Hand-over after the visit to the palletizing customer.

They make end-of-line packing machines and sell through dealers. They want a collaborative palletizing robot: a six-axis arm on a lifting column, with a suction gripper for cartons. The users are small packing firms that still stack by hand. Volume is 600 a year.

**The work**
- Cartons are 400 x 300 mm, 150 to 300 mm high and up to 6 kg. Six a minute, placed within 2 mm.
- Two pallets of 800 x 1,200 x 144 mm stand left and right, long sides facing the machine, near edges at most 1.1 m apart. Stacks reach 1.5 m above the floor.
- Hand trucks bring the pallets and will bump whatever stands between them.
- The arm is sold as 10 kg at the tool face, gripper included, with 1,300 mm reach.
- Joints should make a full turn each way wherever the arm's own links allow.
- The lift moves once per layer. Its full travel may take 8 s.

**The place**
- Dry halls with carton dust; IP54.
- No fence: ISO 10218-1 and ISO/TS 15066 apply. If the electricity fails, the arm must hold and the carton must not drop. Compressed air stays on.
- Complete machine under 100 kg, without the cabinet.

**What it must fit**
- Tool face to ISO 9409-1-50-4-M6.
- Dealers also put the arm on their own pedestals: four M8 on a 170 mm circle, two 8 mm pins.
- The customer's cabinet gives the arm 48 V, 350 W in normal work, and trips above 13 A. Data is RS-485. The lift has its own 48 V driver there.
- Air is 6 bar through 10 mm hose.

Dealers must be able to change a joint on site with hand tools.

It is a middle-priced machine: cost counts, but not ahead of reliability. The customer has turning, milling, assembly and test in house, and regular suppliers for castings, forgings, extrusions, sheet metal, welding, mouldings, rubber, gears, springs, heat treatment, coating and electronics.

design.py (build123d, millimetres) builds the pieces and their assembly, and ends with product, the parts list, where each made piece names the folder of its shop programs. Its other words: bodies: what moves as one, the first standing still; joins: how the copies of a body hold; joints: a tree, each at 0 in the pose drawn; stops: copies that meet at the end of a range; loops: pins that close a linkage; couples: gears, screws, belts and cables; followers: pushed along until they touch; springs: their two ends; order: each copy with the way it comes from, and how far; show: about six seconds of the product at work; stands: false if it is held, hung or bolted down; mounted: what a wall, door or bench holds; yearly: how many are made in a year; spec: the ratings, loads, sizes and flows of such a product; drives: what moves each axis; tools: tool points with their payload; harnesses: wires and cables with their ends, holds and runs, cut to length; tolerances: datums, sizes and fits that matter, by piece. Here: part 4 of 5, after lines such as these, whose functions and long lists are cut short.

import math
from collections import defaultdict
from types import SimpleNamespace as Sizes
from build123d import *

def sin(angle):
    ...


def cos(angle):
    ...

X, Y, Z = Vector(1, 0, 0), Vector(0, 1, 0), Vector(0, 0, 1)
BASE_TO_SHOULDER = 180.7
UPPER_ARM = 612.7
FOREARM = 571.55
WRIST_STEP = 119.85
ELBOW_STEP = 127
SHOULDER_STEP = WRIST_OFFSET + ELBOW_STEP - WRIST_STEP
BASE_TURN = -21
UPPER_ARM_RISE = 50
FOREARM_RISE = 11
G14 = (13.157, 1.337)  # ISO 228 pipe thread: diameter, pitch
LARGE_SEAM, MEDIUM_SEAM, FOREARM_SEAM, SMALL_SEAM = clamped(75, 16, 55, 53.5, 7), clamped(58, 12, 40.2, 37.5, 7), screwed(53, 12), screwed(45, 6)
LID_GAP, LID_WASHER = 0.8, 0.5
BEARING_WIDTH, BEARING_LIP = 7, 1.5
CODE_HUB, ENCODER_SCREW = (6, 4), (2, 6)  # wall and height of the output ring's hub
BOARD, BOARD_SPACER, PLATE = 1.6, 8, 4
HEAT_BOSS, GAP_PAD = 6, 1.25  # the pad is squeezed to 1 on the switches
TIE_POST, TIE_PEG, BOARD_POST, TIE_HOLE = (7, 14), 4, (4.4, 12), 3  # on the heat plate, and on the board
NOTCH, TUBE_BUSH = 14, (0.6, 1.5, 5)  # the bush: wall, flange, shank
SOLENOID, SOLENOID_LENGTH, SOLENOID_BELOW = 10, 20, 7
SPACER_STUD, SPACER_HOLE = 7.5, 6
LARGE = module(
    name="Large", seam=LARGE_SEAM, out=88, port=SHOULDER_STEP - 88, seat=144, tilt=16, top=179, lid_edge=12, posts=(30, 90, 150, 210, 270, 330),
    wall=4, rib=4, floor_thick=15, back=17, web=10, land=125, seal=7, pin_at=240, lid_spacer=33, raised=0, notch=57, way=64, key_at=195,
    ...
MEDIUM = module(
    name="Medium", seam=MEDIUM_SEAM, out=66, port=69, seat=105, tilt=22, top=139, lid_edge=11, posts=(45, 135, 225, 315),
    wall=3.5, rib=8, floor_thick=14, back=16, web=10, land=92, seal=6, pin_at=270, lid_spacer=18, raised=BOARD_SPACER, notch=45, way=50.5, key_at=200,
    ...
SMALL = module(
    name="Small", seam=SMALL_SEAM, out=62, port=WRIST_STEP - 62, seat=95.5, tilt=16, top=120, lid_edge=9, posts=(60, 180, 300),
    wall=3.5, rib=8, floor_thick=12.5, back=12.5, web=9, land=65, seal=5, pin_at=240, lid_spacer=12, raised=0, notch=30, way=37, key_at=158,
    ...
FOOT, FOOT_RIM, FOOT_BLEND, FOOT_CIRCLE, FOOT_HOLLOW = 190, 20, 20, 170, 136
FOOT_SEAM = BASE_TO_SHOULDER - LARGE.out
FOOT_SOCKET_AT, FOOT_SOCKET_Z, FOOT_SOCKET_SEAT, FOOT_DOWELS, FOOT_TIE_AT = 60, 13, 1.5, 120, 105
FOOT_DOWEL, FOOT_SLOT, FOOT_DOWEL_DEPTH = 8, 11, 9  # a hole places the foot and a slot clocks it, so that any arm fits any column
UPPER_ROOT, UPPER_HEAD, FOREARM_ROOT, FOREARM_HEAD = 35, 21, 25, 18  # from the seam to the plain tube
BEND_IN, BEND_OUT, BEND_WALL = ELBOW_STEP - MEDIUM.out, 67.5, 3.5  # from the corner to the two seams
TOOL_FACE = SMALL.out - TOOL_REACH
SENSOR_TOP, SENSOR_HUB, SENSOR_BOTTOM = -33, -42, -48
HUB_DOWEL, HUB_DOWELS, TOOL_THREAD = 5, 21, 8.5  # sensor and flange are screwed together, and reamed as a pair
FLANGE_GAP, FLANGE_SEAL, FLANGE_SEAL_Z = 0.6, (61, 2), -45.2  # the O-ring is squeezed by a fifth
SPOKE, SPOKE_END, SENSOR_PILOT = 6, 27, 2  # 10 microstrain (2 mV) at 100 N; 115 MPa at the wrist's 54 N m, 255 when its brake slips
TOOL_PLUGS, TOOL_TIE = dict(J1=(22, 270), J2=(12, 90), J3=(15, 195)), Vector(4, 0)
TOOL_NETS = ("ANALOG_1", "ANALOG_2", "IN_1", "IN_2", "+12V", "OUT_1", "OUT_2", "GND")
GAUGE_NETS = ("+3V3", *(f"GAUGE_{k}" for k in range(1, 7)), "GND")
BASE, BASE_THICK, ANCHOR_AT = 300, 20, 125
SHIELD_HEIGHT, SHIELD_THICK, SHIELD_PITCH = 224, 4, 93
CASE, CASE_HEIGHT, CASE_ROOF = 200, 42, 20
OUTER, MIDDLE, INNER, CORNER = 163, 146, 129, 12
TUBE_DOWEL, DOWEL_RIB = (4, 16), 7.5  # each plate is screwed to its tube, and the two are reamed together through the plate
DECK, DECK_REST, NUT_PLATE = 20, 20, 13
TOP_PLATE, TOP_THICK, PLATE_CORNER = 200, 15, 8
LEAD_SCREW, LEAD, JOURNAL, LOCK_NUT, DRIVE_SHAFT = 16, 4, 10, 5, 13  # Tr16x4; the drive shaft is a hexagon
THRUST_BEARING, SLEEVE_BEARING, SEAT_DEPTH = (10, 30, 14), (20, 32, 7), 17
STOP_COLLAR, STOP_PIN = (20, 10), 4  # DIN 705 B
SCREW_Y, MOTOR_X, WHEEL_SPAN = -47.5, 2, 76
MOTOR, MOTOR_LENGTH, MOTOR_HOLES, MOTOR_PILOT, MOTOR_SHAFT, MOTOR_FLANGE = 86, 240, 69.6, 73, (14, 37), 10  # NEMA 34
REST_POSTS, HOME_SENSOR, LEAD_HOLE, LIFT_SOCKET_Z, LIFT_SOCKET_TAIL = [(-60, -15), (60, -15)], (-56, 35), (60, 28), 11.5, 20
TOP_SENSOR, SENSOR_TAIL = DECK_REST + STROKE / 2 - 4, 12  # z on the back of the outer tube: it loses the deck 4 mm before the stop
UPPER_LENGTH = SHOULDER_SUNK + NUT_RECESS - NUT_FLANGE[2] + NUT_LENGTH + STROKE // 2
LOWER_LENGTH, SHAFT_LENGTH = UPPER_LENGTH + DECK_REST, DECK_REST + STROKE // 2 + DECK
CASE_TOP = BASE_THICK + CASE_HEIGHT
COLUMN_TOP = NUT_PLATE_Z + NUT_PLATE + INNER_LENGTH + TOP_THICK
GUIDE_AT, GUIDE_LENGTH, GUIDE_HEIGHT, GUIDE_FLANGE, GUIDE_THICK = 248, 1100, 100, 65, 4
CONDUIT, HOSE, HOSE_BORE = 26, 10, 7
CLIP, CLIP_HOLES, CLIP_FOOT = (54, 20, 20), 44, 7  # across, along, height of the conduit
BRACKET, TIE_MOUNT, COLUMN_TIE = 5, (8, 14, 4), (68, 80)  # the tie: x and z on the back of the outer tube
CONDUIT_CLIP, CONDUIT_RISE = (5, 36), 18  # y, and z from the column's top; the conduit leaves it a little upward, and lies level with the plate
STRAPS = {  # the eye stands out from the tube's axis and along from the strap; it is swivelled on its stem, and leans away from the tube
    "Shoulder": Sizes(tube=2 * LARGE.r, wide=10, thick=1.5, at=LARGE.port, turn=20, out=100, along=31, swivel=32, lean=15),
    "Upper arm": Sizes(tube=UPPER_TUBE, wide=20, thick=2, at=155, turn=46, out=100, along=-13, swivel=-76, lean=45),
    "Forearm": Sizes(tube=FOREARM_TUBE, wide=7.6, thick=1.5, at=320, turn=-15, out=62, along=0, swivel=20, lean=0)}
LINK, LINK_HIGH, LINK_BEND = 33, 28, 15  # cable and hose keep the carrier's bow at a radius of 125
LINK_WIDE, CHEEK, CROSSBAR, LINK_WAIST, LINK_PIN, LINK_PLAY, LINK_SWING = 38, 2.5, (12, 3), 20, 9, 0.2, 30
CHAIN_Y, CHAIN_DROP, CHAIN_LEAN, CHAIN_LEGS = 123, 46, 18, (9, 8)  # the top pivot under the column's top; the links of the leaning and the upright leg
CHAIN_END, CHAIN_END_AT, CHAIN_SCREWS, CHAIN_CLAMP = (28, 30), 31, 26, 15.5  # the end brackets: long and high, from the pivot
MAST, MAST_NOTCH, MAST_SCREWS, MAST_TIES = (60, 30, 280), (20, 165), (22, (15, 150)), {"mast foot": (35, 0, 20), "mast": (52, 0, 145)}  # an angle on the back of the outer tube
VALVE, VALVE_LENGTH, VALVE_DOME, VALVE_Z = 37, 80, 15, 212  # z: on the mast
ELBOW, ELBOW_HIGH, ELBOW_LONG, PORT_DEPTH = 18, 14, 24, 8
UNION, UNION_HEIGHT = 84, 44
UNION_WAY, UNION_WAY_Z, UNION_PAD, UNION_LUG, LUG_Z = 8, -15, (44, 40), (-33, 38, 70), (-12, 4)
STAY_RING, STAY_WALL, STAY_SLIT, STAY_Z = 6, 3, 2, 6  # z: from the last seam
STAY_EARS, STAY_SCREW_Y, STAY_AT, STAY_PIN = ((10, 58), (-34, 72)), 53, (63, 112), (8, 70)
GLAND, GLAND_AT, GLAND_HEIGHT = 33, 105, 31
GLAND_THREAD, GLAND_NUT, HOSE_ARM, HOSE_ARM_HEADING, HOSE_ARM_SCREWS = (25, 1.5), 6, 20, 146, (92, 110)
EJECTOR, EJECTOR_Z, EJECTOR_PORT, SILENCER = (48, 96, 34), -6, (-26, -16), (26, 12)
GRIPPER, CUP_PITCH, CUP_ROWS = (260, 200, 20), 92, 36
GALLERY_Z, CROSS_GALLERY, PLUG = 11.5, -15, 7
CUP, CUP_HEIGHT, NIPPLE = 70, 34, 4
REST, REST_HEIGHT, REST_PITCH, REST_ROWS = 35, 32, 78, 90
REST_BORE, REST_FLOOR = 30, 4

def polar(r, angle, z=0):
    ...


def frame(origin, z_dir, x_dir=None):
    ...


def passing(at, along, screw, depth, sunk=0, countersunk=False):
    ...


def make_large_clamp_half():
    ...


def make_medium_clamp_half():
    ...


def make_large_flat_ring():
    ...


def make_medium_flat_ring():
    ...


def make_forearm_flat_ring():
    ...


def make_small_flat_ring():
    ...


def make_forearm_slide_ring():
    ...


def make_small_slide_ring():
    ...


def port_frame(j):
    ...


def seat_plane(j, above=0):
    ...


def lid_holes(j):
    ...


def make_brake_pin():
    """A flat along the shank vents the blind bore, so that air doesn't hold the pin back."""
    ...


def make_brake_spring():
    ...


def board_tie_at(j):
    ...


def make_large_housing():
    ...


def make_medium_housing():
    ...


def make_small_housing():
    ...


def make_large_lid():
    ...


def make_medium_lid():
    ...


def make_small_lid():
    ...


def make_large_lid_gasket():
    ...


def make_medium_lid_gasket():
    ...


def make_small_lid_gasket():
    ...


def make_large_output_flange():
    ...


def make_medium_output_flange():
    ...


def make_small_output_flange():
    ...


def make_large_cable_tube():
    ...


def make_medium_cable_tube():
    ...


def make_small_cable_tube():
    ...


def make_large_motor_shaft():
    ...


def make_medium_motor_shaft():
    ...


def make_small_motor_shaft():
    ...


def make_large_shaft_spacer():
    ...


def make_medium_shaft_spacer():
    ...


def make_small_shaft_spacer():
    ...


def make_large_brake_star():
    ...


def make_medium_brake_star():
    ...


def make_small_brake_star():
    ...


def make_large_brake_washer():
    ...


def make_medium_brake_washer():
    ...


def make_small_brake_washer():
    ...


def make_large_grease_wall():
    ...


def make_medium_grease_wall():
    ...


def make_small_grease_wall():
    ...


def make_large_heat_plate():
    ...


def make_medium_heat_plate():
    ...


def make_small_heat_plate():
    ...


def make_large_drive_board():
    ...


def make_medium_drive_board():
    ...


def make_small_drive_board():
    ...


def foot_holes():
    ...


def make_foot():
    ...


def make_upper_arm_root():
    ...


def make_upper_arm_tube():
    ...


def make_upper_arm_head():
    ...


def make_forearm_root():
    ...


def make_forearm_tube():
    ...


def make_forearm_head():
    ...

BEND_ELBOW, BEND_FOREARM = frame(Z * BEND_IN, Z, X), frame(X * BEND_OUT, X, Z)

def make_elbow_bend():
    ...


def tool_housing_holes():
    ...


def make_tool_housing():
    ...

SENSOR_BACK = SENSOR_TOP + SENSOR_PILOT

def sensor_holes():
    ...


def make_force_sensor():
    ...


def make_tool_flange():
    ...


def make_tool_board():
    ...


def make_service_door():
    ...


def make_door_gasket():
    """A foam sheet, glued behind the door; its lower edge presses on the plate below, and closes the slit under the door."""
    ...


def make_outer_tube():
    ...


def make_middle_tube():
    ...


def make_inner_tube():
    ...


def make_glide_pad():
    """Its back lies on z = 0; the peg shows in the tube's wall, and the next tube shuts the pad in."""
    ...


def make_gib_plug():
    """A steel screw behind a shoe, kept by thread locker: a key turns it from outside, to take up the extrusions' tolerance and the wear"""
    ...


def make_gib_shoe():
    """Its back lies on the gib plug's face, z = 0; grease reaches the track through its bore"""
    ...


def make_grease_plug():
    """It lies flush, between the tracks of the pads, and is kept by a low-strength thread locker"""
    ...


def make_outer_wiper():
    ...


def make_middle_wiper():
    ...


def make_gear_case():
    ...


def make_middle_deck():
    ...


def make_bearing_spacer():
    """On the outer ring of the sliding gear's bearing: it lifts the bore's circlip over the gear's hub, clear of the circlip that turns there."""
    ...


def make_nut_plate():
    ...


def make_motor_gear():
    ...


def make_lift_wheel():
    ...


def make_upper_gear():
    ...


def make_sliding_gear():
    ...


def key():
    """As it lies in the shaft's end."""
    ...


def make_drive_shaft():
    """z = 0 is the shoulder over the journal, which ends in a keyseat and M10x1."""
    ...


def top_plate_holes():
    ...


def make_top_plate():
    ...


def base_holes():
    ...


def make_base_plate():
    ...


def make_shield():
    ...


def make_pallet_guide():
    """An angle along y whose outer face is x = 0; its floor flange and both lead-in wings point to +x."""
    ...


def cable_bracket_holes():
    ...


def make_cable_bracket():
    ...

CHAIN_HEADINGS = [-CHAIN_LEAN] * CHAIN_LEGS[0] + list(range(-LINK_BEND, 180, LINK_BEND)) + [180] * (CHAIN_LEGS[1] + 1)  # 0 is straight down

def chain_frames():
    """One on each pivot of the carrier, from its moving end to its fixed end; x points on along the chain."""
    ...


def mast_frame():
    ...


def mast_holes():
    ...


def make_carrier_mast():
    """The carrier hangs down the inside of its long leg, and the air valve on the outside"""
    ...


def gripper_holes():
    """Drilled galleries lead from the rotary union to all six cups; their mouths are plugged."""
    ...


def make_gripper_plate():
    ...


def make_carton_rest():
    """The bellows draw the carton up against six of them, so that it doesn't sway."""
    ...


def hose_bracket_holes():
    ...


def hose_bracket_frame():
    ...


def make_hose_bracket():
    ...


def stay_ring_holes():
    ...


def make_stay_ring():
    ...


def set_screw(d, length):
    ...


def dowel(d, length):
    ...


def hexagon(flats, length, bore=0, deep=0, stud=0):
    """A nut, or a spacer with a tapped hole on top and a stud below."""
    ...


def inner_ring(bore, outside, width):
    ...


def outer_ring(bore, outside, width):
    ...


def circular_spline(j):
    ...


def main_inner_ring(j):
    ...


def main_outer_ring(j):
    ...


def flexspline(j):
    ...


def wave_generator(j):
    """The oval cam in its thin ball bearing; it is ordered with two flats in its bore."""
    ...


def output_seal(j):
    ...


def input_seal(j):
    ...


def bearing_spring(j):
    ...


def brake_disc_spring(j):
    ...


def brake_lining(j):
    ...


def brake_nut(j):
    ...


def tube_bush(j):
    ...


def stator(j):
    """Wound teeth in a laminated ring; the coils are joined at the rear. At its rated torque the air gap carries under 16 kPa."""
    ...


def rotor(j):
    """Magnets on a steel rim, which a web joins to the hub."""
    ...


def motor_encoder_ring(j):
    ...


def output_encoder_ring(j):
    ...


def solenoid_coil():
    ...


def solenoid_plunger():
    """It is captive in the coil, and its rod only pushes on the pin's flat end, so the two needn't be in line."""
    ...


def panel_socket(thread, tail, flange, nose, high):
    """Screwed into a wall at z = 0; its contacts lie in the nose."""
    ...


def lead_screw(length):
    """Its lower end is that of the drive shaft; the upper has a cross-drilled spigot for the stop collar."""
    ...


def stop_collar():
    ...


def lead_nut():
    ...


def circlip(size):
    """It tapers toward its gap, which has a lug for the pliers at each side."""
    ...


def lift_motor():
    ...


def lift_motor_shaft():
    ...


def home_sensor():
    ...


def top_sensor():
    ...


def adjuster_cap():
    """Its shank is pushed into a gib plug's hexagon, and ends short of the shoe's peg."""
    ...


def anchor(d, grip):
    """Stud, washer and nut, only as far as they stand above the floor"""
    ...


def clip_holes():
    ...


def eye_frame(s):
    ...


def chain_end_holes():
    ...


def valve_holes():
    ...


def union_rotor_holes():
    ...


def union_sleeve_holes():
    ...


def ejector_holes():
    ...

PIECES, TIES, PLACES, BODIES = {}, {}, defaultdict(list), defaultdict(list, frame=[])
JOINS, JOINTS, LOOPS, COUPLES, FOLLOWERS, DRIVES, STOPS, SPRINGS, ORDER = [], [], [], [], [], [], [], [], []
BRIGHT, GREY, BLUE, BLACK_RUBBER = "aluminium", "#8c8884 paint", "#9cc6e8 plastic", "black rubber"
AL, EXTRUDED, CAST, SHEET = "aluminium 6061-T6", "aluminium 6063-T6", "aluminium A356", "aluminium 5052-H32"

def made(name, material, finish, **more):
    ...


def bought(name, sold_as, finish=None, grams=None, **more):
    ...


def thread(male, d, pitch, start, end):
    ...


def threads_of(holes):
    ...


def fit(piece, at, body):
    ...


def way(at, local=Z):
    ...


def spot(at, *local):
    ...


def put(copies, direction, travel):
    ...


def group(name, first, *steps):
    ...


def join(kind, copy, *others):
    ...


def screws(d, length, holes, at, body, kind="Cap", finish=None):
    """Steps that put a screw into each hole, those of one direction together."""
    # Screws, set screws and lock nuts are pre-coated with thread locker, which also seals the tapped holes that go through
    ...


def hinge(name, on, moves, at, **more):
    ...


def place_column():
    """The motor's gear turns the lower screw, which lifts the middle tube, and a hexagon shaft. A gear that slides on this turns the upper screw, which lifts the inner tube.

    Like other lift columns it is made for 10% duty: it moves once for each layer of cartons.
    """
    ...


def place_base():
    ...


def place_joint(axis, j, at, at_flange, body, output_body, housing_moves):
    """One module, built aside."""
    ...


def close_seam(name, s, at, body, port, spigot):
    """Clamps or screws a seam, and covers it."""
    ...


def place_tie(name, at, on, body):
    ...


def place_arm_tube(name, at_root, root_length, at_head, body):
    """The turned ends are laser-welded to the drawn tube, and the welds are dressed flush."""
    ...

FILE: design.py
def place_arm():
    side, ahead = polar(1, BASE_TURN), polar(1, BASE_TURN + 90)
    upper, fore = (ahead * cos(rise) + Z * sin(rise) for rise in (UPPER_ARM_RISE, FOREARM_RISE))
    at_foot, at_plate = Pos(Z * COLUMN_TOP), Pos(Z * (COLUMN_TOP - TOP_THICK))
    on_foot = at_foot * Pos(Z * FOOT_SEAM)
    shoulder = Z * (COLUMN_TOP + BASE_TO_SHOULDER) + side * SHOULDER_STEP
    elbow = shoulder + upper * UPPER_ARM
    corner = elbow - side * ELBOW_STEP
    wrist_1 = corner + fore * FOREARM
    wrist_2 = wrist_1 + side * WRIST_STEP
    wrist_3 = wrist_2 + ahead * WRIST_STEP
    at = [frame(centre - up * j.out, up, port) for j, centre, up, port in (
        (LARGE, Z * shoulder.Z, Z, side), (LARGE, shoulder, side, upper), (MEDIUM, elbow, side, -upper),
        (SMALL, wrist_1, -side, -fore), (SMALL, wrist_2, -ahead, -side), (SMALL, wrist_3, Z, -ahead))]
    at_bend, at_tool = frame(corner, side, fore), Pos(at[5].position)
    port = [place * port_frame(j) for place, j in zip(at, (LARGE, LARGE, MEDIUM, SMALL, SMALL, SMALL))]
    m = [place_joint("base", LARGE, at[0], on_foot, "shoulder link", "top stage", True),
         place_joint("shoulder", LARGE, at[1], port[0], "upper arm", "shoulder link", True),
         place_joint("elbow", MEDIUM, at[2], at_bend * BEND_ELBOW, "upper arm", "forearm", False),
         place_joint("wrist 1", SMALL, at[3], port[4], "forearm", "wrist 1 link", False),
         place_joint("wrist 2", SMALL, at[4], port[5], "wrist 1 link", "wrist 2 link", False),
         place_joint("wrist 3", SMALL, at[5], at_tool, "wrist 2 link", "tool", False)]

    def mount(k, direction):
        ORDER.extend([m[k].group, put(f"@{m[k].axis}", direction, 40)])

    foot = fit(made("Foot", AL, BRIGHT), at_foot, "top stage")
    pins = [fit(bought("Foot dowel", f"ISO2338 {FOOT_DOWEL}x16"), at_plate * Pos(h.at - Z * h.depth), "top stage") for h in top_plate_holes().dowels]
    join("press", "Top plate-1", *pins)
    socket = bought("Base socket", "M12 power panel socket, 4 poles, 63 V 16 A", "black plastic", 25, threads=[thread(True, 16, 1.5, Z * 0, Z * -10)])
    out = polar(1, FOOT_TIE_AT)
    tie = place_tie("foot", at_foot * frame(out * (FOOT_HOLLOW / 2 - 0.1) + Z * 18, -out, Z.cross(out)), foot, "top stage")
    ORDER.extend([put(pins, Z, 20), group("foot", foot, tie, put(fit(socket, BASE_SOCKET, "top stage"), way(BASE_SOCKET), 30)), put("@foot", Z, 30),
                  *screws(8, 35, foot_holes().bolts, at_foot, "top stage")])
    mount(0, Z)
    close_seam("Large", LARGE_SEAM, on_foot, "top stage", foot, m[0].flange)
    mount(1, side)
    close_seam("Large", LARGE_SEAM, port[0], "shoulder link", m[0].housing, m[1].flange)
    root, head = place_arm_tube("Upper arm", port[1], UPPER_ROOT, port[2], "upper arm")
    close_seam("Large", LARGE_SEAM, port[1], "upper arm", m[1].housing, root)
    mount(2, upper)
    close_seam("Medium", MEDIUM_SEAM, port[2], "upper arm", m[2].housing, head)
    bend = fit(made("Elbow bend", CAST, GREY), at_bend, "forearm")
    ORDER.append(put(bend, -side, 30))
    close_seam("Medium", MEDIUM_SEAM, at_bend * BEND_ELBOW, "forearm", bend, m[2].flange)
    root, head = place_arm_tube("Forearm", at_bend * BEND_FOREARM, FOREARM_ROOT, port[3], "forearm")
    close_seam("Forearm", FOREARM_SEAM, at_bend * BEND_FOREARM, "forearm", bend, root)
    for k, spigot in ((3, head), (4, m[3].flange), (5, m[4].flange)):
        mount(k, -way(port[k]))
        close_seam("Small", SMALL_SEAM, port[k], m[k].body, m[k].housing, spigot)
    return m, at_bend, at_tool


def place_tool_end(at):
    housing, sensor = fit(made("Tool housing", AL, BRIGHT), at, "tool"), fit(made("Force sensor", "aluminium 7075-T6", BRIGHT), at, "tool")
    flange = fit(made("Tool flange", "aluminium 7075-T6", BRIGHT), at, "tool")
    gauges = fit(bought("Strain gauge foil", "silicon strain gauges on a flexible circuit, six matched half bridges 500 ohm, gauge factor 140", "#c98a2b plastic", 1), at * Pos(Z * SENSOR_BACK), "tool")
    join("glue", gauges, sensor)
    pins = [fit(bought("Hub dowel", f"ISO2338 {HUB_DOWEL}x12"), at * Pos(h.at.X, h.at.Y, SENSOR_HUB - 6), "tool") for h in sensor_holes().dowels]
    seal = fit(bought("Flange seal", "ORING {}x{}".format(*FLANGE_SEAL)), at * Pos(Z * FLANGE_SEAL_Z), "tool")
    join("press", flange, *pins)
    posts, mouth = sensor_holes().posts, tool_housing_holes().socket[0]
    at_socket = at * frame(mouth.at + mouth.along * mouth.head[1], -mouth.along)
    socket = bought("Tool socket", "M8 panel socket, 8 poles", "chrome", 6, threads=[thread(True, 8, 1, Z * 0, Z * -7)])
    at_board = at * Pos(Z * (SENSOR_BACK + BOARD_SPACER))
    board, at_post = fit(made("Tool board", "FR4", "green plastic"), at_board, "tool"), at_board * Pos(TOOL_TIE + Z * BOARD)
    TIES["tool"] = Sizes(copy=fit("Board tie post", at_post, "tool"), at=at_post)
    join("press", TIES["tool"].copy, board)
    ORDER.extend([
        group("tool end", sensor, put(gauges, Z, 10), group("tool flange", flange, put(pins, Z, 15), put(seal, Z, 15)), put("@tool flange", -Z, 20),
              *screws(5, 16, sensor_holes().hub, at, "tool"),
              put([fit(f"Spacer M3x{BOARD_SPACER}", at * frame(h.at, Z, h.at - Z * h.at.Z), "tool") for h in posts], Z, 20),
              put(board, Z, 20), put(TIES["tool"].copy, Z, 10),
              *screws(3, 6, [passing(h.at + Z * (BOARD_SPACER + BOARD), -Z, 3, 0) for h in posts], at, "tool", "Button"),
              put(housing, Z, 40), *screws(4, 16, sensor_holes().rim, at, "tool"), put(fit(socket, at_socket, "tool"), way(at_socket), 20)),
        put("@tool end", -Z, 30)])
    close_seam("Small", SMALL_SEAM, at, "tool", housing, None)
    return at_socket


def close_lid(m):
    j, up = m.j, way(m.at)
    ORDER.append(put(fit(made(f"{j.name} lid gasket", "foam", "dark grey plastic"), m.at * seat_plane(j).location, m.body), up, 70))
    ORDER.append(put(fit(made(f"{j.name} lid", "PC-ABS", BLUE), m.at, m.body), up, 70))
    ORDER.append(put([fit(bought("Sealing washer", "NYLON M3"), m.at * Pos(h.at), m.body) for h in lid_holes(j)], up, 15))
    ORDER.extend(screws(3, 6, lid_holes(j), m.at * Pos(Z * LID_WASHER), m.body, "Button"))


def place_clip(at, body):
    clip = fit(bought("Conduit clip", "hinged conduit clamp for 26 mm", "black plastic", 15), at, body)
    return Sizes(copy=clip, at=spot(at, Z * CLIP[2]), along=way(at, Y), steps=[put(clip, way(at), 20), *screws(5, 12, clip_holes(), at, body)])


def place_strap(name, sold_as, finish, grams, on, at, body, **more):
    s = STRAPS[name]
    at *= Rot(0, 0, s.turn)
    strap = fit(bought(f"{name} strap", f"{sold_as} for a {s.tube} mm tube", finish, grams, **more), at, body)
    holder = fit(bought(f"{name} conduit holder", f"swivelling conduit clip for a strap on a {s.tube} mm tube", "black plastic", 14), at, body)
    join("tie", strap, on)  # it is drawn tight and closed on itself
    join("clamp", holder, strap)  # the strap runs through a slot in the clip's saddle
    ORDER.extend([{"put": [strap], "in_place": "wound"}, put(holder, way(at, X), 20)])
    return Sizes(copy=holder, at=(at * eye_frame(s)).position, along=way(at * eye_frame(s)))


def place_elbow(port, toward, at, body):
    at *= frame(port.at, -port.along, toward)
    copy = fit(bought("Air elbow", f"swivelling push-in elbow G1/4 for {HOSE} mm hose", "#7fb2ea plastic", 22, threads=[thread(True, *G14, Z * 0, Z * -6)]), at, body)
    return Sizes(copy=copy, at=at, step=put(copy, way(at), 15))


def place_stay_ring(m, at):
    stay = fit(made("Stay ring", AL, BRIGHT), at, m.body)
    join("clamp", stay, m.housing)
    ORDER.extend([put(stay, -Z, 30), *screws(3, 20, stay_ring_holes().screw, at, m.body)])


def place_union(at_face):
    """The rotor turns with the gripper. The sleeve, with the ejector and the conduit's end, rides on it, and only a pin in a slot keeps it from turning."""
    sold_as, holes, body = "rotary union for vacuum, ISO 9409-1-50-4-M6, with face seals", union_sleeve_holes(), "wrist 2 link"
    rotor = fit(bought("Union rotor", sold_as, "black paint", 450, threads=threads_of(union_rotor_holes().plate)), at_face, "tool")
    sleeve = fit(bought("Union sleeve", sold_as, "black paint", 230, threads=threads_of(holes.ejector + holes.bracket + holes.stay)), at_face, body)
    pin = fit(bought("Tool dowel", "ISO2338 6x12"), at_face * Pos(union_rotor_holes().pin[0].at - Z * 6), "tool")
    join("press", pin, rotor)
    at_pump, at_bracket = at_face * Pos(-UNION_PAD[0], 0, EJECTOR_Z), at_face * hose_bracket_frame()
    post = bought("Stay pin", "shoulder screw ISO 7379 {}x{} M6".format(*STAY_PIN), "steel", 35, threads=[thread(True, 6, 1, Z * 0, Z * -11)])
    inlet, exhaust = ejector_holes().ports
    pump = fit(bought("Ejector", "multi-stage vacuum ejector 6 bar with face seal", "#2b2333 plastic", 130, threads=threads_of([inlet, exhaust])), at_pump, body)
    muffler = bought("Silencer", "porous plastic silencer G1/4", "#cfc6d4 plastic", 5, threads=[thread(True, *G14, Z * 0, Z * -6)])
    elbow = place_elbow(inlet, X, at_pump, body)
    at_gland = at_bracket * Pos(Z * BRACKET)
    gland = fit(bought("Conduit gland", "conduit fitting M25x1.5", "black plastic", 16, threads=[thread(True, *GLAND_THREAD, Z * 0, Z * -(BRACKET + GLAND_NUT))]), at_gland, body)
    nut = bought("Gland nut", "polyamide lock nut M25x1.5", "black plastic", 3, threads=[thread(False, *GLAND_THREAD, Z * 0, Z * GLAND_NUT)])
    ORDER.extend([
        group("union", [rotor, sleeve], put(pin, Z, 15), put(pump, -X, 20), *screws(4, 35, ejector_holes().screws, at_pump, body),
              put(fit(muffler, at_pump * Pos(exhaust.at), body), Z, 15), elbow.step,
              put(fit(made("Hose bracket", AL, BRIGHT), at_bracket, body), Z, 20), *screws(5, 16, hose_bracket_holes().fixing, at_bracket, body),
              put(gland, Z, 20), put(fit(nut, at_bracket * Pos(Z * -GLAND_NUT), body), -Z, 15)),
        put("@union", -Z, 50), *screws(6, 20, union_rotor_holes().tool, at_face, "tool"), put(fit(post, at_face * Pos(holes.stay[0].at), body), Z, 90)])
    return elbow, Sizes(copy=gland, at=spot(at_gland, Z * (GLAND_HEIGHT - CLIP[1] / 2)), along=-Z)


def place_gripper(at_face):
    at, holes = at_face * Pos(Z * -(UNION_HEIGHT + GRIPPER[2])), gripper_holes()
    plate = fit(made("Gripper plate", AL, "black paint"), at, "tool")
    plug = bought("Main plug", "screw plug G1/4, coated with thread sealant", "zinc steel", 7, threads=[thread(True, *G14, Z * 0, Z * -PLUG)])
    holder = bought("Cup holder", "suction cup nipple G1/4 with sealing ring and flow valve", BRIGHT, 8, threads=[thread(True, *G14, Z * 0, Z * 6)])
    holders = [fit(holder, at * Pos(h.at), "tool") for h in holes.cups]
    cups = [fit(bought("Suction cup", f"bellows suction cup {CUP} mm", BLACK_RUBBER, 30, material="rubber NBR"), at * Pos(h.at - Z * NIPPLE), "tool") for h in holes.cups]
    for pair in zip(cups, holders):
        join("snap", *pair)
    rests = [fit(made("Carton rest", AL, BRIGHT), at * Pos(h.at), "tool") for h in holes.rests]
    ORDER.extend([
        group("gripper", plate, *(put(fit(plug, at * frame(h.at, -h.along), "tool"), -h.along, 20) for h in holes.main + holes.cross), put(holders, -Z, 20),
              put(rests, -Z, 20), *screws(5, 12, [passing(h.at - Z * REST_HEIGHT, Z, 5, 0, sunk=REST_HEIGHT - REST_FLOOR) for h in holes.rests], at, "tool")),
        put("@gripper", -Z, 120), *screws(6, 35, holes.union, at, "tool"), put(cups, -Z, 20)])


def place_carrier():
    """It hangs between the mast and the top plate. Its links snap together, each on a pivot of its own."""
    frames, ends = chain_frames(), []
    sold_as = f"energy chain {LINK_HIGH} x {LINK_WIDE}, pitch {LINK}, radius 63 both ways"
    bodies = [*(f"carrier link {k}" for k in range(1, len(frames))), "frame"]
    link = bought("Carrier link", f"link of an {sold_as}", "black plastic", 12, material="PA6-GF30")
    links = [fit(link, at, body) for at, body in zip(frames[:-1], bodies)]
    for k in range(len(links), 0, -1):
        bent, back = CHAIN_HEADINGS[k] - CHAIN_HEADINGS[k - 1], LINK_SWING if k < len(links) else 1  # the last link lies against the mast
        hinge(f"carrier pivot {k}", bodies[k], bodies[k - 1], frames[k], range=[bent - LINK_SWING, bent + back], limp=True)
    LOOPS.append({"between": [bodies[0], "top stage"], "at": frames[0].position, "axis": Y})
    for name, at, body in (("fixed", frames[-1], "frame"), ("moving", frame(frames[0].position, Y, Z), "top stage")):
        copy = fit(bought(f"Carrier {name} end", f"{name} end bracket with strain relief for an {sold_as}", "black plastic", 30, material="PA6-GF30"), at, body)
        ORDER.extend([put(copy, way(at, Y), 20), *screws(4, 25, chain_end_holes(), at, body)])
        ends.append(Sizes(copy=copy, at=spot(at, X * CHAIN_END_AT), along=Z))
    ORDER.extend({"put": [copy], "in_place": "opened"} for copy in links[::-1])
    return ends


def place_dress_pack():
    at_shield, at_bracket, at_mast = frame(Y * -BASE / 2, -Y, X), frame((-TOP_PLATE / 2 - BRACKET, 0, COLUMN_TOP), X, Y), mast_frame()
    fitted = Sizes(foot=place_clip(at_bracket * frame(CONDUIT_CLIP, -Z, polar(1, 90 - CONDUIT_RISE)), "top stage"))
    at_valve, holes = Pos(spot(at_mast, CHAIN_Y - OUTER / 2, -VALVE / 2, VALVE_Z)), valve_holes()
    # Without power the valve stays open, and the ejector goes on holding the carton.
    air = fit(bought("Air valve", "3/2 solenoid valve G1/4 24 V 1 W, normally open", "#1b3f9e plastic", 130, threads=threads_of(holes.ports)), at_valve, "frame")
    fitted.inlet, fitted.outlet = (place_elbow(port, toward, at_valve, "frame") for port, toward in zip(holes.ports, (-Z, Y)))
    ORDER.extend([
        put(fit(made("Shield", "mild steel S235", "#55200f paint"), at_shield, "frame"), -Y, 20),
        *screws(8, 16, [passing(h.at - Y * SHIELD_THICK, Y, 8, 0) for h in base_holes().shield], Location(), "frame", "Button", "#c9ad5f paint"),
        put(fit(made("Carrier mast", EXTRUDED, BRIGHT), at_mast, "frame"), Y, 20), *screws(5, 12, mast_holes().fixing, at_mast, "frame"),
        put(air, X, 30), *screws(4, 25, holes.screws, at_valve, "frame"), fitted.inlet.step, fitted.outlet.step,
        put(fit(made("Cable bracket", "mild steel S235", "zinc steel"), at_bracket, "top stage"), -X, 20), *screws(5, 16, cable_bracket_holes().fixing, at_bracket, "top stage"),
        *fitted.foot.steps, place_tie("column", frame((COLUMN_TIE[0], OUTER / 2, CASE_TOP + COLUMN_TIE[1]), Y, Z), "Outer tube-1", "frame"),
        *(place_tie(name, at_mast * frame(at, -Y, Z), "Carrier mast-1", "frame") for name, at in MAST_TIES.items())])
    fitted.fixed, fitted.moving = place_carrier()
    fitted.link, fitted.upper = (
        place_strap(name, "hook-and-loop strap", "black fabric", 12, on, m.at * frame((STRAPS[name].at, 0, LARGE.out), along, out), m.body, material="fabric")
        for name, on, m, along, out in (("Shoulder", "Large flat ring-2", MODULES[0], -X, Y), ("Upper arm", "Upper arm tube-1", MODULES[1], X, -Z)))
    fitted.fore = place_strap("Forearm", "cable tie", "#e4e0da plastic", 4, "Forearm tube-1", AT_BEND * frame(X * STRAPS["Forearm"].at, X, -Z), "forearm", material="PA6", flexible=True)
    return fitted


BASE_SOCKET = frame(polar(FOOT / 2 - FOOT_SOCKET_SEAT, FOOT_SOCKET_AT, COLUMN_TOP + FOOT_SOCKET_Z), polar(1, FOOT_SOCKET_AT))
MOUNTED = place_base()
place_column()
MODULES, AT_BEND, AT_TOOL = place_arm()
place_stay_ring(MODULES[5], AT_TOOL * Pos(Z * STAY_Z))
TOOL_SOCKET = place_tool_end(AT_TOOL)
for each in MODULES:
    close_lid(each)
AT_FACE = AT_TOOL * Pos(Z * TOOL_FACE)
EJECTOR_ELBOW, CONDUIT_END = place_union(AT_FACE)
place_gripper(AT_FACE)
DRESS = place_dress_pack()


# ---------------------------------------------------------------- Wiring

CUT = {  # free lengths
    "Base inlet": 66, "Base bus": 325, "Shoulder bus": 238, "Upper arm bus": 580, "Forearm bus": 757, "Wrist 1 bus": 174, "Wrist 2 bus": 174, "Tool bus": 142,
    "Large J1": 29, "Large J2": 51, "Medium J1": 25, "Medium J2": 50, "Small J1": 21, "Small J2": 37, "Small J5": 27, "Tool J1": 22,
    "Large motor": 130, "Medium motor": 95, "Small motor": 80, "Large brake": 55, "Medium brake": 22, "Small brake": 20,
    "Tool socket leads": 30, "Gauge leads": 31,
    "Lift motor": 75, "Motor tail": 23, "Home sensor": 38, "Wire room": 70, "Home tail": 55, "Top sensor": 200,
    "Floor": 660, "Riser": 218, "Mast": 127, "Air inlet": 88, "Valve coil": 160, "Cable bow": 320, "Air outlet": 275, "Arm cable": 345, "Plate edge": 175,
    "Base loop": 1050, "Shoulder loop": 950, "Elbow loop": 1160, "Wrist loop": 1100, "Ejector": 204}


def plug(board, ref):
    return {"board": board, "ref": ref}


def threaded(board, ref, **more):
    """The crimped wires are threaded first, and then pushed into the plug's housing."""
    return {**plug(board, ref), "fitted_in_place": True, **more}


def socket_of(m, ref, **more):
    """A plug on a drive board; the Molex housings take their high-current terminals."""
    rating = {"Mini-Fit": {"amps": 13, "mm2": 1.5}, "Micro-Fit": {"amps": 8.5, "mm2": 0.82}}.get(m.j.series[ref].split()[0], {})
    return {**plug(m.board, ref), **rating, **more}


def end(on, by, at, local, out, row=None, **more):
    return {"on": on, "by": by, "at": spot(at, local), "out": way(at, out), **({"row": way(at, row)} if row else {}), **more}


def held(clip):
    return {"by": clip.copy, "at": clip.at, "along": clip.along}


def tied(name, bundle):
    mount = TIES[name]
    return {"tie": mount.copy, "at": spot(mount.at, Z * (TIE_MOUNT[2] + bundle / 2)), "along": way(mount.at, X)}


def through_tube(m):
    """From the output flange up the cable tube, and over to the tie post."""
    j, (r, angle) = m.j, m.j.plugs[m.inner_plug]
    return [spot(m.at, p) for p in (Z * j.front, Z * j.shoulder, Z * j.deck, Z * j.mouth, polar(r / 6, angle, j.mouth + TIE_POST[1] - 2))]


def through_port(m):
    """From the board's notch out at the port; in the wrists, in a bow that holds the slack clear of the star."""
    j = m.j
    down = ((j.way + 4, -7, j.board - 4), (j.way + 7, -10, j.out + 5)) if j is SMALL else ((j.way + 1, -3.5, j.star), (j.way + 6, -1, j.out + 6))
    return [spot(m.at, p) for p in (*down, (j.port - 5, 0, j.out))]


def at_post(m, bundle):
    return {"tie": m.post, "at": spot(m.at_post, Z * (TIE_POST[1] + bundle / 2)), "along": way(m.at_post, X)}


def at_notch(m, bundle):
    beside = board_tie_at(m.j) + polar((BOARD_POST[0] + bundle + 2) / 2, 70)
    return {"tie": m.board_post, "at": spot(m.at, beside + Z * (m.j.board + BOARD + BOARD_POST[1] - 5)), "along": way(m.at)}


def from_j2(m):
    j = m.j
    over = (polar(*j.plugs["J2"]) + Vector(board_tie_at(j).X, -NOTCH / 2 + 2)) / 2 + Z * (j.board + j.bus_arch)
    return [CUT[f"{j.name} J2"], spot(m.at, over)]


def twisted(*via):
    return {"via": list(via), "cover": "twisted"}


def bus(name, after, ends, holds, runs, wire, plus="+48V"):
    """Four single wires of 0.05 mm strands. A tie before each plug keeps twist and weight off the crimps.

    Through the joints that make a full turn they lie loose, with no lay or sleeve, so that each slides and turns by itself; the metal tube screens them there.
    Elsewhere they are twisted as a star quad, with the data pair on one diagonal; the elbow's half turn spreads along the whole forearm.
    """
    size, amps, _, data = wire
    cores = ((plus, size, "red", amps), ("GND", size, "black", amps), ("BUS_A", data, "white", 0.05), ("BUS_B", data, "blue", 0.05))
    return {"name": name, "after": after, "ends": dict(zip("ab", ends)), "holds": holds, "runs": runs,
            "wires": [[net, f"a.{k}", f"b.{k}", f"{gauge} PTFE flex {colour}", load] for k, (net, gauge, colour, load) in enumerate(cores, 1)]}

def arm_bus():
    """Each wire and contact bears what the protection before it lets through: the supply's trip, the elbow board's fuse, and the fuse of the tool outlet."""
    base, shoulder, elbow, first, second, third = MODULES
    heavy, light, fine = ("1.5 mm2", 13, 4.5, "AWG24"), ("AWG18", 8, 3.6, "AWG22"), ("AWG26", 1, 2.2, "AWG26")  # supply wires, amps, the bundle's diameter, data wires
    in_foot = [polar(r, FOOT_TIE_AT + on, COLUMN_TOP + z) for r, on, z in ((55, 35, 24), (35, 70, 36), (12, 90, 58))]
    in_bend = [spot(AT_BEND, x, 0, z) for x, z in ((FOREARM / 2, 0), (BEND_OUT, 0), (15, 15))]
    on_tool = TIES["tool"].at * Pos(-TOOL_TIE)

    def to_plug(m):
        return twisted("post", CUT[f"{m.j.name} {m.inner_plug}"], "b")

    def across_joint(name, after, outer, inner, wire, **more):
        turning = ["notch", CUT[name], *through_port(outer), *(in_bend if inner is elbow else ()), *through_tube(inner), "post"]
        return bus(name, after, (socket_of(outer, "J2"), socket_of(inner, "J1", fitted_in_place=True)), {"notch": at_notch(outer, wire[2]), "post": at_post(inner, wire[2])},
                   [twisted("a", *from_j2(outer), "notch"), twisted(*turning) if inner is elbow else turning, to_plug(inner)], wire, **more)

    return [bus("Base bus", "Base socket-1", (end("Base socket-1", "lead", BASE_SOCKET, Z * -10, -Z, X), socket_of(base, "J1", fitted_in_place=True, after="@base")),
                {"wall": tied("foot", heavy[2]), "post": {**at_post(base, heavy[2]), "after": "@base"}},
                [twisted("a", CUT["Base inlet"], "wall"), ["wall", CUT["Base bus"], *in_foot, *through_tube(base), "post"], to_plug(base)], heavy),
            across_joint("Shoulder bus", "@shoulder", base, shoulder, heavy),
            bus("Upper arm bus", "@elbow", (socket_of(shoulder, "J2"), socket_of(elbow, "J2", fitted_in_place=True)), {"shoulder": at_notch(shoulder, heavy[2]), "elbow": at_notch(elbow, heavy[2])},
                [twisted("a", *from_j2(shoulder), "shoulder", CUT["Upper arm bus"], *through_port(shoulder), *through_port(elbow)[::-1], "elbow", *from_j2(elbow), "b")], heavy),
            across_joint("Forearm bus", "@wrist 1", first, elbow, light, plus="+48V>+48V_OUT"),
            across_joint("Wrist 1 bus", "@wrist 2", second, first, light),
            across_joint("Wrist 2 bus", "@wrist 3", third, second, light),
            bus("Tool bus", "Tool socket-1", ({**plug("Tool board-1", "J1"), "out": polar(-1, TOOL_PLUGS["J1"][1])}, socket_of(third, "J5", fitted_in_place=True, after="@tool end")),
                {"board": {"tie": TIES["tool"].copy, "at": spot(on_tool, Z * (BOARD_POST[1] - 2)), "along": Z}, "post": {**at_post(third, fine[2]), "after": "@tool end"}},
                [twisted("a", CUT["Tool J1"], spot(on_tool, polar(4, TOOL_PLUGS["J1"][1], 3)), "board"), ["board", CUT["Tool bus"], *through_tube(third), "post"], to_plug(third)], fine, "+48V>+48V_OUT")]


def joint_leads(m):
    j, notch = m.j, Vector(m.j.way - 1, 3.5, m.j.board)
    over = (polar(*j.plugs["J3"], j.board) + notch) / 2 + Z * j.arch
    winding = end(m.stator, "lead", m.at, (j.stator / 2 - 2.5, 0, j.stack_to + j.winding / 2), X, Y)
    points = [spot(m.at, p) for p in ((j.barrel, 0, j.lead_way + 0.5), (j.barrel + 4, 2, j.lead_way + 8), notch, notch + Z * 12, over)]
    coil = polar(j.pin_r, j.pin_at)
    toward = (polar(*j.plugs["J4"]) - coil).normalized()
    tail = end(m.coil, "lead", m.at, coil + toward * (SOLENOID / 2 + 1) + Z * (j.plate + 10), toward, Z.cross(toward))
    name = m.axis.capitalize()
    return [{"name": f"{name} motor", "after": f"@{m.axis} plate", "ends": {"a": winding, "b": socket_of(m, "J3", fitted_in_place=True)}, "runs": [["a", CUT[f"{j.name} motor"], *points, "b"]],
             "wires": [[net, f"a.{k}", f"b.{k}", f"{j.lead} PTFE {colour}", j.amps] for k, (net, colour) in enumerate(zip("UVW", ("yellow", "green", "blue")), 1)]},
            {"name": f"{name} brake", "after": f"@{m.axis} plate", "ends": {"a": tail, "b": plug(m.board, "J4")}, "runs": [["a", CUT[f"{j.name} brake"], "b"]],
             "wires": [["+48V_COIL", "a.1", "b.1", "AWG26 PTFE red", 0.13], ["BRAKE", "a.2", "b.2", "AWG26 PTFE black", 0.13]]}]


def tool_leads():
    colours = ("white", "brown", "green", "yellow", "grey", "pink", "blue", "red")
    leads = [("Tool socket leads", "Tool socket-1", end("Tool socket-1", "lead", TOOL_SOCKET, Z * -7, -Z, X, pitch=0.8), "J2", TOOL_NETS, 0.3),
             ("Gauge leads", "Tool board-1", end("Strain gauge foil-1", "lead", AT_TOOL, (-SPOKE_END, 0, SENSOR_BACK + 1.5), Z, Y, pitch=0.8), "J3", GAUGE_NETS, 0.03)]
    return [{"name": name, "after": after, "ends": {"a": start, "b": threaded("Tool board-1", ref)}, "runs": [["a", CUT[name], "b"]],
             "wires": [[net, f"a.{k}", f"b.{k}", f"AWG28 PTFE {colour}", amps] for k, (net, colour) in enumerate(zip(nets, colours), 1)]}
            for name, after, start, ref, nets, amps in leads]


def lift_leads():
    """They lie in the gear case's wire room, behind its wall, tied up to the roof. The encoder's two pairs are twisted and screened."""
    (x, y), low = LEAD_HOLE, BASE_THICK + LIFT_SOCKET_Z
    cores = [*((net, f"AWG16 PTFE {colour}", 11) for net, colour in (("U", "yellow"), ("V", "green"), ("W", "blue"))),
             *((net, f"AWG24 PTFE {colour}", 0.5) for net, colour in (("BRAKE+", "brown"), ("BRAKE-", "white"))),
             *((net, f"AWG26 PTFE {colour}", 0.1) for net, colour in (("+5V", "red"), ("0V", "black")))]
    pairs = [{"kind": "2x0.08 screened twisted-pair PTFE cable", "d": 2, "from": "a", "to": "b",
              "cores": [[net + sign, str(pin + k), str(pin + k), colour, 0.02] for k, (sign, colour) in enumerate(zip("+-", ("white", "blue")))]}
             for net, pin in (("CLOCK", len(cores) + 1), ("DATA", len(cores) + 3))]
    home = [(net, f"AWG26 PTFE {colour}", 0.02) for net, colour in (("+24V", "brown"), ("GND", "blue"), ("HOME", "black"))]

    def to_socket(name, start, row, holds, run, wires, **more):
        socket = end("Lift socket-1", "solder", Location(), (x, CASE / 2 - LIFT_SOCKET_TAIL, low + row), -Y, X, pitch=1)
        return {"name": name, "after": "Lift motor-1", "ends": {"a": start, "b": socket}, "holds": holds, "runs": [["a", CUT[name], *run, "b"]],
                "wires": [[net, f"a.{k}", f"b.{k}", wire, amps] for k, (net, wire, amps) in enumerate(wires, 1)], **more}

    return [to_socket("Lift motor", end("Lift motor-1", "lead", Location(), (MOTOR_X + MOTOR / 2, y, CASE_TOP + 14), X, Y, pitch=1), 2,
                      {"roof": tied("motor leads", 7)}, [[x + 2, y - 2, CASE_TOP - 10], "roof", CUT["Motor tail"]], cores, cables=pairs),
            to_socket("Home sensor", end("Home sensor-1", "lead", Location(), (*HOME_SENSOR, CASE_TOP - CASE_ROOF), -Z, X), -4,
                      {"left": tied("left of the room", 2), "back": tied("back of the room", 2)}, ["left", CUT["Wire room"], "back", CUT["Home tail"], [x - 10, 66, low - 4]], home)]


def dress_pack():
    """The carrier brings the arm's cable and the valve's air up the column; the conduit takes the air on to the ejector.

    The conduit is held on every link as far as the forearm. Each loop is long enough to wind round its joint for a full turn each way;
    the wrist loop serves wrists 1 and 2, and the rotary union takes the turns of wrist 3.
    The loops stand out 400 from the base axis, so the pallets (800 x 1200, EN 13698-1) stand on floor marks at 470; the guides only keep the truck off the column.
    """
    top, hose = Pos(Z * COLUMN_TOP), {"kind": f"blue PU hose {HOSE}x{HOSE_BORE}", "d": HOSE}
    bow = [[x, CHAIN_Y, z] for x, z in ((60, 400), (30, 270), (-70, 205), (-180, 215), (-230, 310), (-130, 560))]

    def led(at, *points):
        return [spot(at, p) for p in points]

    def conduit(start, loop, to, *points):
        return {"via": [start, CUT[f"{loop} loop"], *led(top, *points), to], "cover": "conduit 19"}

    def pushed_in(elbow):
        return end(elbow.copy, "fitting", elbow.at, (ELBOW_LONG, 0, ELBOW_HIGH), X)

    return {
        "name": "Dress pack",
        "ends": {"cabinet": {"by": "open", "at": [150, 700, 10], "out": -Y}, "arm": end("Base socket-1", "M12 power", BASE_SOCKET, Z * 12, Z, X),
                 "inlet": pushed_in(DRESS.inlet), "outlet": pushed_in(DRESS.outlet), "ejector": pushed_in(EJECTOR_ELBOW),
                 "coil": end("Air valve-1", "lead", PLACES["Air valve"][0], polar(VALVE / 2, 110, VALVE_LENGTH - 2 * VALVE_DOME), polar(1, 110), Z),
                 "limit": end("Top sensor-1", "lead", Pos(Z * CASE_TOP), (0, OUTER / 2 + SENSOR_TAIL - 3, TOP_SENSOR - 4), -Z, X)},
        "holds": {"low": tied("column", 19), **{name: tied(name, 19) for name in MAST_TIES}, "gripper": held(CONDUIT_END),
                  **{name: held(getattr(DRESS, name)) for name in ("fixed", "moving", "foot", "link", "upper", "fore")}},
        "runs": [{"via": ["cabinet", CUT["Floor"], [135, 430, 14], [80, 190, 40], "low"], "cover": "ties"},
                 {"via": ["low", CUT["Riser"], "mast foot", CUT["Mast"], "mast"], "cover": "grey braid"},
                 ["low", CUT["Top sensor"], [34, 90, 235], "limit"], ["mast", CUT["Air inlet"], "inlet"], ["mast", CUT["Valve coil"], [92, 160, 525], [88, 175, 575], "coil"],
                 ["mast", CUT["Cable bow"], [88, 160, 520], [72, 205, 600], [66, 175, 660], "fixed"],
                 ["outlet", CUT["Air outlet"], [102, 200, 560], [88, 210, 625], [72, 165, 662], "fixed"],
                 ["fixed", LINK * len(PLACES["Carrier link"]) + 2 * CHAIN_END_AT, *bow, "moving"],
                 ["moving", CUT["Arm cable"], *led(top, (-60, 160, 50), (10, 215, 55), (80, 190, 22)), "arm"],
                 ["moving", CUT["Plate edge"], *led(top, (-95, 100, 36), (-120, 45, 36)), "foot"],
                 conduit("foot", "Base", "link", (-125, -125, 65), (-90, -255, 65), (-5, -350, 45), (125, -360, 30), (215, -270, 35), (225, -145, 60), (170, -30, 100)),
                 conduit("link", "Shoulder", "upper", (20, 155, 175), (-10, 270, 180), (40, 370, 165), (155, 375, 160), (220, 280, 180), (210, 170, 210), (160, 75, 260)),
                 conduit("upper", "Elbow", "fore", (135, 30, 450), (207, 80, 525), (297, 140, 575), (390, 225, 600), (375, 380, 575), (250, 470, 600), (180, 560, 700)),
                 conduit("fore", "Wrist", "gripper", (280, 800, 695), (280, 930, 740), (295, 1040, 820), (365, 1105, 910), (490, 1095, 960), (600, 1030, 915), (645, 965, 805)),
                 ["gripper", CUT["Ejector"], *led(AT_FACE, (92, -28, -32), (40, -62, -32)), "ejector"]],
        "cables": [{"kind": "4x1.5 screened robot cable", "d": 8, "from": "cabinet", "to": "arm",
                    "cores": [["+48V", "1", "1", "red", 7], ["GND", "2", "2", "black", 7], ["BUS_A", "3", "3", "white 0.34 mm2", 0.05], ["BUS_B", "4", "4", "blue 0.34 mm2", 0.05]]},
                   {"kind": "2x0.25 cable", "d": 4, "from": "cabinet", "to": "coil", "cores": [["VALVE+", "5", "1", "brown", 0.04], ["VALVE-", "6", "2", "blue", 0.04]]},
                   {"kind": "blue 3x0.14 cable", "d": 3, "from": "cabinet", "to": "limit",
                    "cores": [["+24V", "7", "1", "brown", 0.02], ["0V", "8", "2", "blue", 0.02], ["TOP", "9", "3", "black", 0.01]]},
                   {**hose, "from": "cabinet", "to": "inlet"}, {**hose, "from": "outlet", "to": "ejector"}]}


HARNESSES = [*arm_bus(), *(leads for each in MODULES for leads in joint_leads(each)), *tool_leads(), *lift_leads(), dress_pack()]


def copies(piece, shape):
    return [at * shape for at in PLACES[piece]]


if __name__ == "__main__":
    assembly = Compound(children=[
        *copies("Base plate", make_base_plate()),  # Base plate
        *copies("Pallet guide", make_pallet_guide()),  # Pallet guide
        *copies("Gear case", make_gear_case()),  # Gear case
        *copies("Outer tube", make_outer_tube()),  # Outer tube
        *copies("Middle deck", make_middle_deck()),  # Middle deck
        *copies("Middle tube", make_middle_tube()),  # Middle tube
        *copies("Nut plate", make_nut_plate()),  # Nut plate
        *copies("Inner tube", make_inner_tube()),  # Inner tube
        *copies("Outer wiper", make_outer_wiper()),  # Outer wiper
        *copies("Middle wiper", make_middle_wiper()),  # Middle wiper
        *copies("Service door", make_service_door()),  # Service door
        *copies("Door gasket", make_door_gasket()),  # Door gasket
        *copies("Glide pad", make_glide_pad()),  # Glide pad
        *copies("Gib plug", make_gib_plug()),  # Gib plug
        *copies("Gib shoe", make_gib_shoe()),  # Gib shoe
        *copies("Grease plug", make_grease_plug()),  # Grease plug
        *copies("Bearing spacer", make_bearing_spacer()),  # Bearing spacer
        *copies("Drive shaft", make_drive_shaft()),  # Drive shaft
        *copies("Motor gear", make_motor_gear()),  # Motor gear
        *copies("Lift wheel", make_lift_wheel()),  # Lift wheel
        *copies("Upper gear", make_upper_gear()),  # Upper gear
        *copies("Sliding gear", make_sliding_gear()),  # Sliding gear
        *copies("Top plate", make_top_plate()),  # Top plate
        *copies("Large housing", make_large_housing()),  # Large housing
        *copies("Large output flange", make_large_output_flange()),  # Large output flange
        *copies("Large cable tube", make_large_cable_tube()),  # Large cable tube
        *copies("Large motor shaft", make_large_motor_shaft()),  # Large motor shaft
        *copies("Large shaft spacer", make_large_shaft_spacer()),  # Large shaft spacer
        *copies("Large brake star", make_large_brake_star()),  # Large brake star
        *copies("Large brake washer", make_large_brake_washer()),  # Large brake washer
        *copies("Large grease wall", make_large_grease_wall()),  # Large grease wall
        *copies("Brake pin", make_brake_pin()),  # Brake pin
        *copies("Brake spring", make_brake_spring()),  # Brake spring
        *copies("Large drive board", make_large_drive_board()),  # Large drive board
        *copies("Large heat plate", make_large_heat_plate()),  # Large heat plate
        *copies("Medium housing", make_medium_housing()),  # Medium housing
        *copies("Medium output flange", make_medium_output_flange()),  # Medium output flange
        *copies("Medium cable tube", make_medium_cable_tube()),  # Medium cable tube
        *copies("Medium motor shaft", make_medium_motor_shaft()),  # Medium motor shaft
        *copies("Medium shaft spacer", make_medium_shaft_spacer()),  # Medium shaft spacer
        *copies("Medium brake star", make_medium_brake_star()),  # Medium brake star
        *copies("Medium brake washer", make_medium_brake_washer()),  # Medium brake washer
        *copies("Medium grease wall", make_medium_grease_wall()),  # Medium grease wall
        *copies("Medium drive board", make_medium_drive_board()),  # Medium drive board
        *copies("Medium heat plate", make_medium_heat_plate()),  # Medium heat plate
        *copies("Small housing", make_small_housing()),  # Small housing
        *copies("Small output flange", make_small_output_flange()),  # Small output flange
        *copies("Small cable tube", make_small_cable_tube()),  # Small cable tube
        *copies("Small motor shaft", make_small_motor_shaft()),  # Small motor shaft
        *copies("Small shaft spacer", make_small_shaft_spacer()),  # Small shaft spacer
        *copies("Small brake star", make_small_brake_star()),  # Small brake star
        *copies("Small brake washer", make_small_brake_washer()),  # Small brake washer
        *copies("Small grease wall", make_small_grease_wall()),  # Small grease wall
        *copies("Small drive board", make_small_drive_board()),  # Small drive board
        *copies("Small heat plate", make_small_heat_plate()),  # Small heat plate
        *copies("Foot", make_foot()),  # Foot
        *copies("Large clamp half", make_large_clamp_half()),  # Large clamp half
        *copies("Large flat ring", make_large_flat_ring()),  # Large flat ring
        *copies("Upper arm root", make_upper_arm_root()),  # Upper arm root
        *copies("Upper arm head", make_upper_arm_head()),  # Upper arm head
        *copies("Upper arm tube", make_upper_arm_tube()),  # Upper arm tube
        *copies("Medium clamp half", make_medium_clamp_half()),  # Medium clamp half
        *copies("Medium flat ring", make_medium_flat_ring()),  # Medium flat ring
        *copies("Elbow bend", make_elbow_bend()),  # Elbow bend
        *copies("Forearm root", make_forearm_root()),  # Forearm root
        *copies("Forearm head", make_forearm_head()),  # Forearm head
        *copies("Forearm tube", make_forearm_tube()),  # Forearm tube
        *copies("Forearm slide ring", make_forearm_slide_ring()),  # Forearm slide ring
        *copies("Forearm flat ring", make_forearm_flat_ring()),  # Forearm flat ring
        *copies("Small slide ring", make_small_slide_ring()),  # Small slide ring
        *copies("Small flat ring", make_small_flat_ring()),  # Small flat ring
        *copies("Tool housing", make_tool_housing()),  # Tool housing
        *copies("Force sensor", make_force_sensor()),  # Force sensor
        *copies("Tool flange", make_tool_flange()),  # Tool flange
        *copies("Tool board", make_tool_board()),  # Tool board
        *copies("Large lid gasket", make_large_lid_gasket()),  # Large lid gasket
        *copies("Large lid", make_large_lid()),  # Large lid
        *copies("Medium lid gasket", make_medium_lid_gasket()),  # Medium lid gasket
        *copies("Medium lid", make_medium_lid()),  # Medium lid
        *copies("Small lid gasket", make_small_lid_gasket()),  # Small lid gasket
        *copies("Small lid", make_small_lid()),  # Small lid
        *copies("Stay ring", make_stay_ring()),  # Stay ring
        *copies("Carton rest", make_carton_rest()),  # Carton rest
        *copies("Gripper plate", make_gripper_plate()),  # Gripper plate
        *copies("Hose bracket", make_hose_bracket()),  # Hose bracket
        *copies("Shield", make_shield()),  # Shield
        *copies("Cable bracket", make_cable_bracket()),  # Cable bracket
        *copies("Carrier mast", make_carrier_mast()),  # Carrier mast
        *copies("Base anchor", anchor(12, BASE_THICK)),  # Base anchor
        *copies("Guide anchor", anchor(10, GUIDE_THICK)),  # Guide anchor
        *copies("Lower lead screw", lead_screw(LOWER_LENGTH)),  # Lower lead screw
        *copies("Lower lead nut", lead_nut()),  # Lower lead nut
        *copies("Key", key()),  # Key
        *copies("Stop collar", stop_collar()),  # Stop collar
        *copies("Stop pin", dowel(STOP_PIN, STOP_COLLAR[0])),  # Stop pin
        *copies("Tube dowel", dowel(*TUBE_DOWEL)),  # Tube dowel
        *copies("Circlip 20", circlip(20)),  # Circlip 20
        *copies("Circlip 30", circlip(30)),  # Circlip 30
        *copies("Circlip 32", circlip(32)),  # Circlip 32
        *copies("Lock nut", hexagon(16, LOCK_NUT, JOURNAL, LOCK_NUT)),  # Lock nut
        *copies("Upper lead screw", lead_screw(UPPER_LENGTH)),  # Upper lead screw
        *copies("Upper lead nut", lead_nut()),  # Upper lead nut
        *copies("Lift motor", lift_motor()),  # Lift motor
        *copies("Lift motor shaft", lift_motor_shaft()),  # Lift motor shaft
        *copies("Rest post", hexagon(10, DECK_REST, 6, stud=8)),  # Rest post
        *copies("Home sensor", home_sensor()),  # Home sensor
        *copies("Top sensor", top_sensor()),  # Top sensor
        *copies("Adjuster cap", adjuster_cap()),  # Adjuster cap
        *copies("Lift socket", panel_socket(16, LIFT_SOCKET_TAIL, 22, 17, 16)),  # Lift socket
        *copies("Bearing 3200 inner ring", inner_ring(*THRUST_BEARING)),  # Bearing 3200 inner ring
        *copies("Bearing 3200 outer ring", outer_ring(*THRUST_BEARING)),  # Bearing 3200 outer ring
        *copies("Bearing 6804 inner ring", inner_ring(SMALL.journal, SMALL.bearing, BEARING_WIDTH)),  # Bearing 6804 inner ring
        *copies("Bearing 6804 outer ring", outer_ring(SMALL.journal, SMALL.bearing, BEARING_WIDTH)),  # Bearing 6804 outer ring
        *copies("Set screw", set_screw(4, 6)),  # Set screw
        *copies("Large circular spline", circular_spline(LARGE)),  # Large circular spline
        *copies("Large main bearing inner ring", main_inner_ring(LARGE)),  # Large main bearing inner ring
        *copies("Large main bearing outer ring", main_outer_ring(LARGE)),  # Large main bearing outer ring
        *copies("Large flexspline", flexspline(LARGE)),  # Large flexspline
        *copies("Large wave generator", wave_generator(LARGE)),  # Large wave generator
        *copies("Large stator", stator(LARGE)),  # Large stator
        *copies("Large rotor", rotor(LARGE)),  # Large rotor
        *copies("Large output seal", output_seal(LARGE)),  # Large output seal
        *copies("Bearing 6806 inner ring", inner_ring(LARGE.journal, LARGE.bearing, BEARING_WIDTH)),  # Bearing 6806 inner ring
        *copies("Bearing 6806 outer ring", outer_ring(LARGE.journal, LARGE.bearing, BEARING_WIDTH)),  # Bearing 6806 outer ring
        *copies("Large brake lining", brake_lining(LARGE)),  # Large brake lining
        *copies("Large brake disc spring", brake_disc_spring(LARGE)),  # Large brake disc spring
        *copies("Large brake nut", brake_nut(LARGE)),  # Large brake nut
        *copies("Large bearing spring", bearing_spring(LARGE)),  # Large bearing spring
        *copies("Large input seal", input_seal(LARGE)),  # Large input seal
        *copies("Large gap pad", Box(*LARGE.pad, GAP_PAD)),  # Large gap pad
        *copies("Large cable bush", tube_bush(LARGE)),  # Large cable bush
        *copies("Brake solenoid", solenoid_coil()),  # Brake solenoid
        *copies("Brake solenoid plunger", solenoid_plunger()),  # Brake solenoid plunger
        *copies("Large motor encoder ring", motor_encoder_ring(LARGE)),  # Large motor encoder ring
        *copies("Large output encoder ring", output_encoder_ring(LARGE)),  # Large output encoder ring
        *copies("Encoder set screw", set_screw(*ENCODER_SCREW)),  # Encoder set screw
        *copies("Bearing 6703 inner ring", inner_ring(LARGE.tube, LARGE.tube_bearing, PLATE)),  # Bearing 6703 inner ring
        *copies("Bearing 6703 outer ring", outer_ring(LARGE.tube, LARGE.tube_bearing, PLATE)),  # Bearing 6703 outer ring
        *copies("Spacer M3x8", hexagon(5.5, 8, 3, SPACER_HOLE, SPACER_STUD)),  # Spacer M3x8
        *copies("Spacer M3x33", hexagon(5.5, LARGE.lid_spacer, 3, SPACER_HOLE, SPACER_STUD)),  # Spacer M3x33
        *copies("Medium circular spline", circular_spline(MEDIUM)),  # Medium circular spline
        *copies("Medium main bearing inner ring", main_inner_ring(MEDIUM)),  # Medium main bearing inner ring
        *copies("Medium main bearing outer ring", main_outer_ring(MEDIUM)),  # Medium main bearing outer ring
        *copies("Medium flexspline", flexspline(MEDIUM)),  # Medium flexspline
        *copies("Medium wave generator", wave_generator(MEDIUM)),  # Medium wave generator
        *copies("Medium stator", stator(MEDIUM)),  # Medium stator
        *copies("Medium rotor", rotor(MEDIUM)),  # Medium rotor
        *copies("Medium output seal", output_seal(MEDIUM)),  # Medium output seal
        *copies("Bearing 6805 inner ring", inner_ring(MEDIUM.journal, MEDIUM.bearing, BEARING_WIDTH)),  # Bearing 6805 inner ring
        *copies("Bearing 6805 outer ring", outer_ring(MEDIUM.journal, MEDIUM.bearing, BEARING_WIDTH)),  # Bearing 6805 outer ring
        *copies("Medium brake lining", brake_lining(MEDIUM)),  # Medium brake lining
        *copies("Medium brake disc spring", brake_disc_spring(MEDIUM)),  # Medium brake disc spring
        *copies("Medium brake nut", brake_nut(MEDIUM)),  # Medium brake nut
        *copies("Medium bearing spring", bearing_spring(MEDIUM)),  # Medium bearing spring
        *copies("Medium input seal", input_seal(MEDIUM)),  # Medium input seal
        *copies("Medium gap pad", Box(*MEDIUM.pad, GAP_PAD)),  # Medium gap pad
        *copies("Medium cable bush", tube_bush(MEDIUM)),  # Medium cable bush
        *copies("Medium motor encoder ring", motor_encoder_ring(MEDIUM)),  # Medium motor encoder ring
        *copies("Medium output encoder ring", output_encoder_ring(MEDIUM)),  # Medium output encoder ring
        *copies("Bearing 6702 inner ring", inner_ring(MEDIUM.tube, MEDIUM.tube_bearing, PLATE)),  # Bearing 6702 inner ring
        *copies("Bearing 6702 outer ring", outer_ring(MEDIUM.tube, MEDIUM.tube_bearing, PLATE)),  # Bearing 6702 outer ring
        *copies("Spacer M3x18", hexagon(5.5, MEDIUM.lid_spacer, 3, SPACER_HOLE, SPACER_STUD)),  # Spacer M3x18
        *copies("Small circular spline", circular_spline(SMALL)),  # Small circular spline
        *copies("Small main bearing inner ring", main_inner_ring(SMALL)),  # Small main bearing inner ring
        *copies("Small main bearing outer ring", main_outer_ring(SMALL)),  # Small main bearing outer ring
        *copies("Small flexspline", flexspline(SMALL)),  # Small flexspline
        *copies("Small wave generator", wave_generator(SMALL)),  # Small wave generator
        *copies("Small stator", stator(SMALL)),  # Small stator
        *copies("Small rotor", rotor(SMALL)),  # Small rotor
        *copies("Small output seal", output_seal(SMALL)),  # Small output seal
        *copies("Small brake lining", brake_lining(SMALL)),  # Small brake lining
        *copies("Small brake disc spring", brake_disc_spring(SMALL)),  # Small brake disc spring
        *copies("Small brake nut", brake_nut(SMALL)),  # Small brake nut
        *copies("Small bearing spring", bearing_spring(SMALL)),  # Small bearing spring
        *copies("Small input seal", input_seal(SMALL)),  # Small input seal
        *copies("Small gap pad", Box(*SMALL.pad, GAP_PAD)),  # Small gap pad
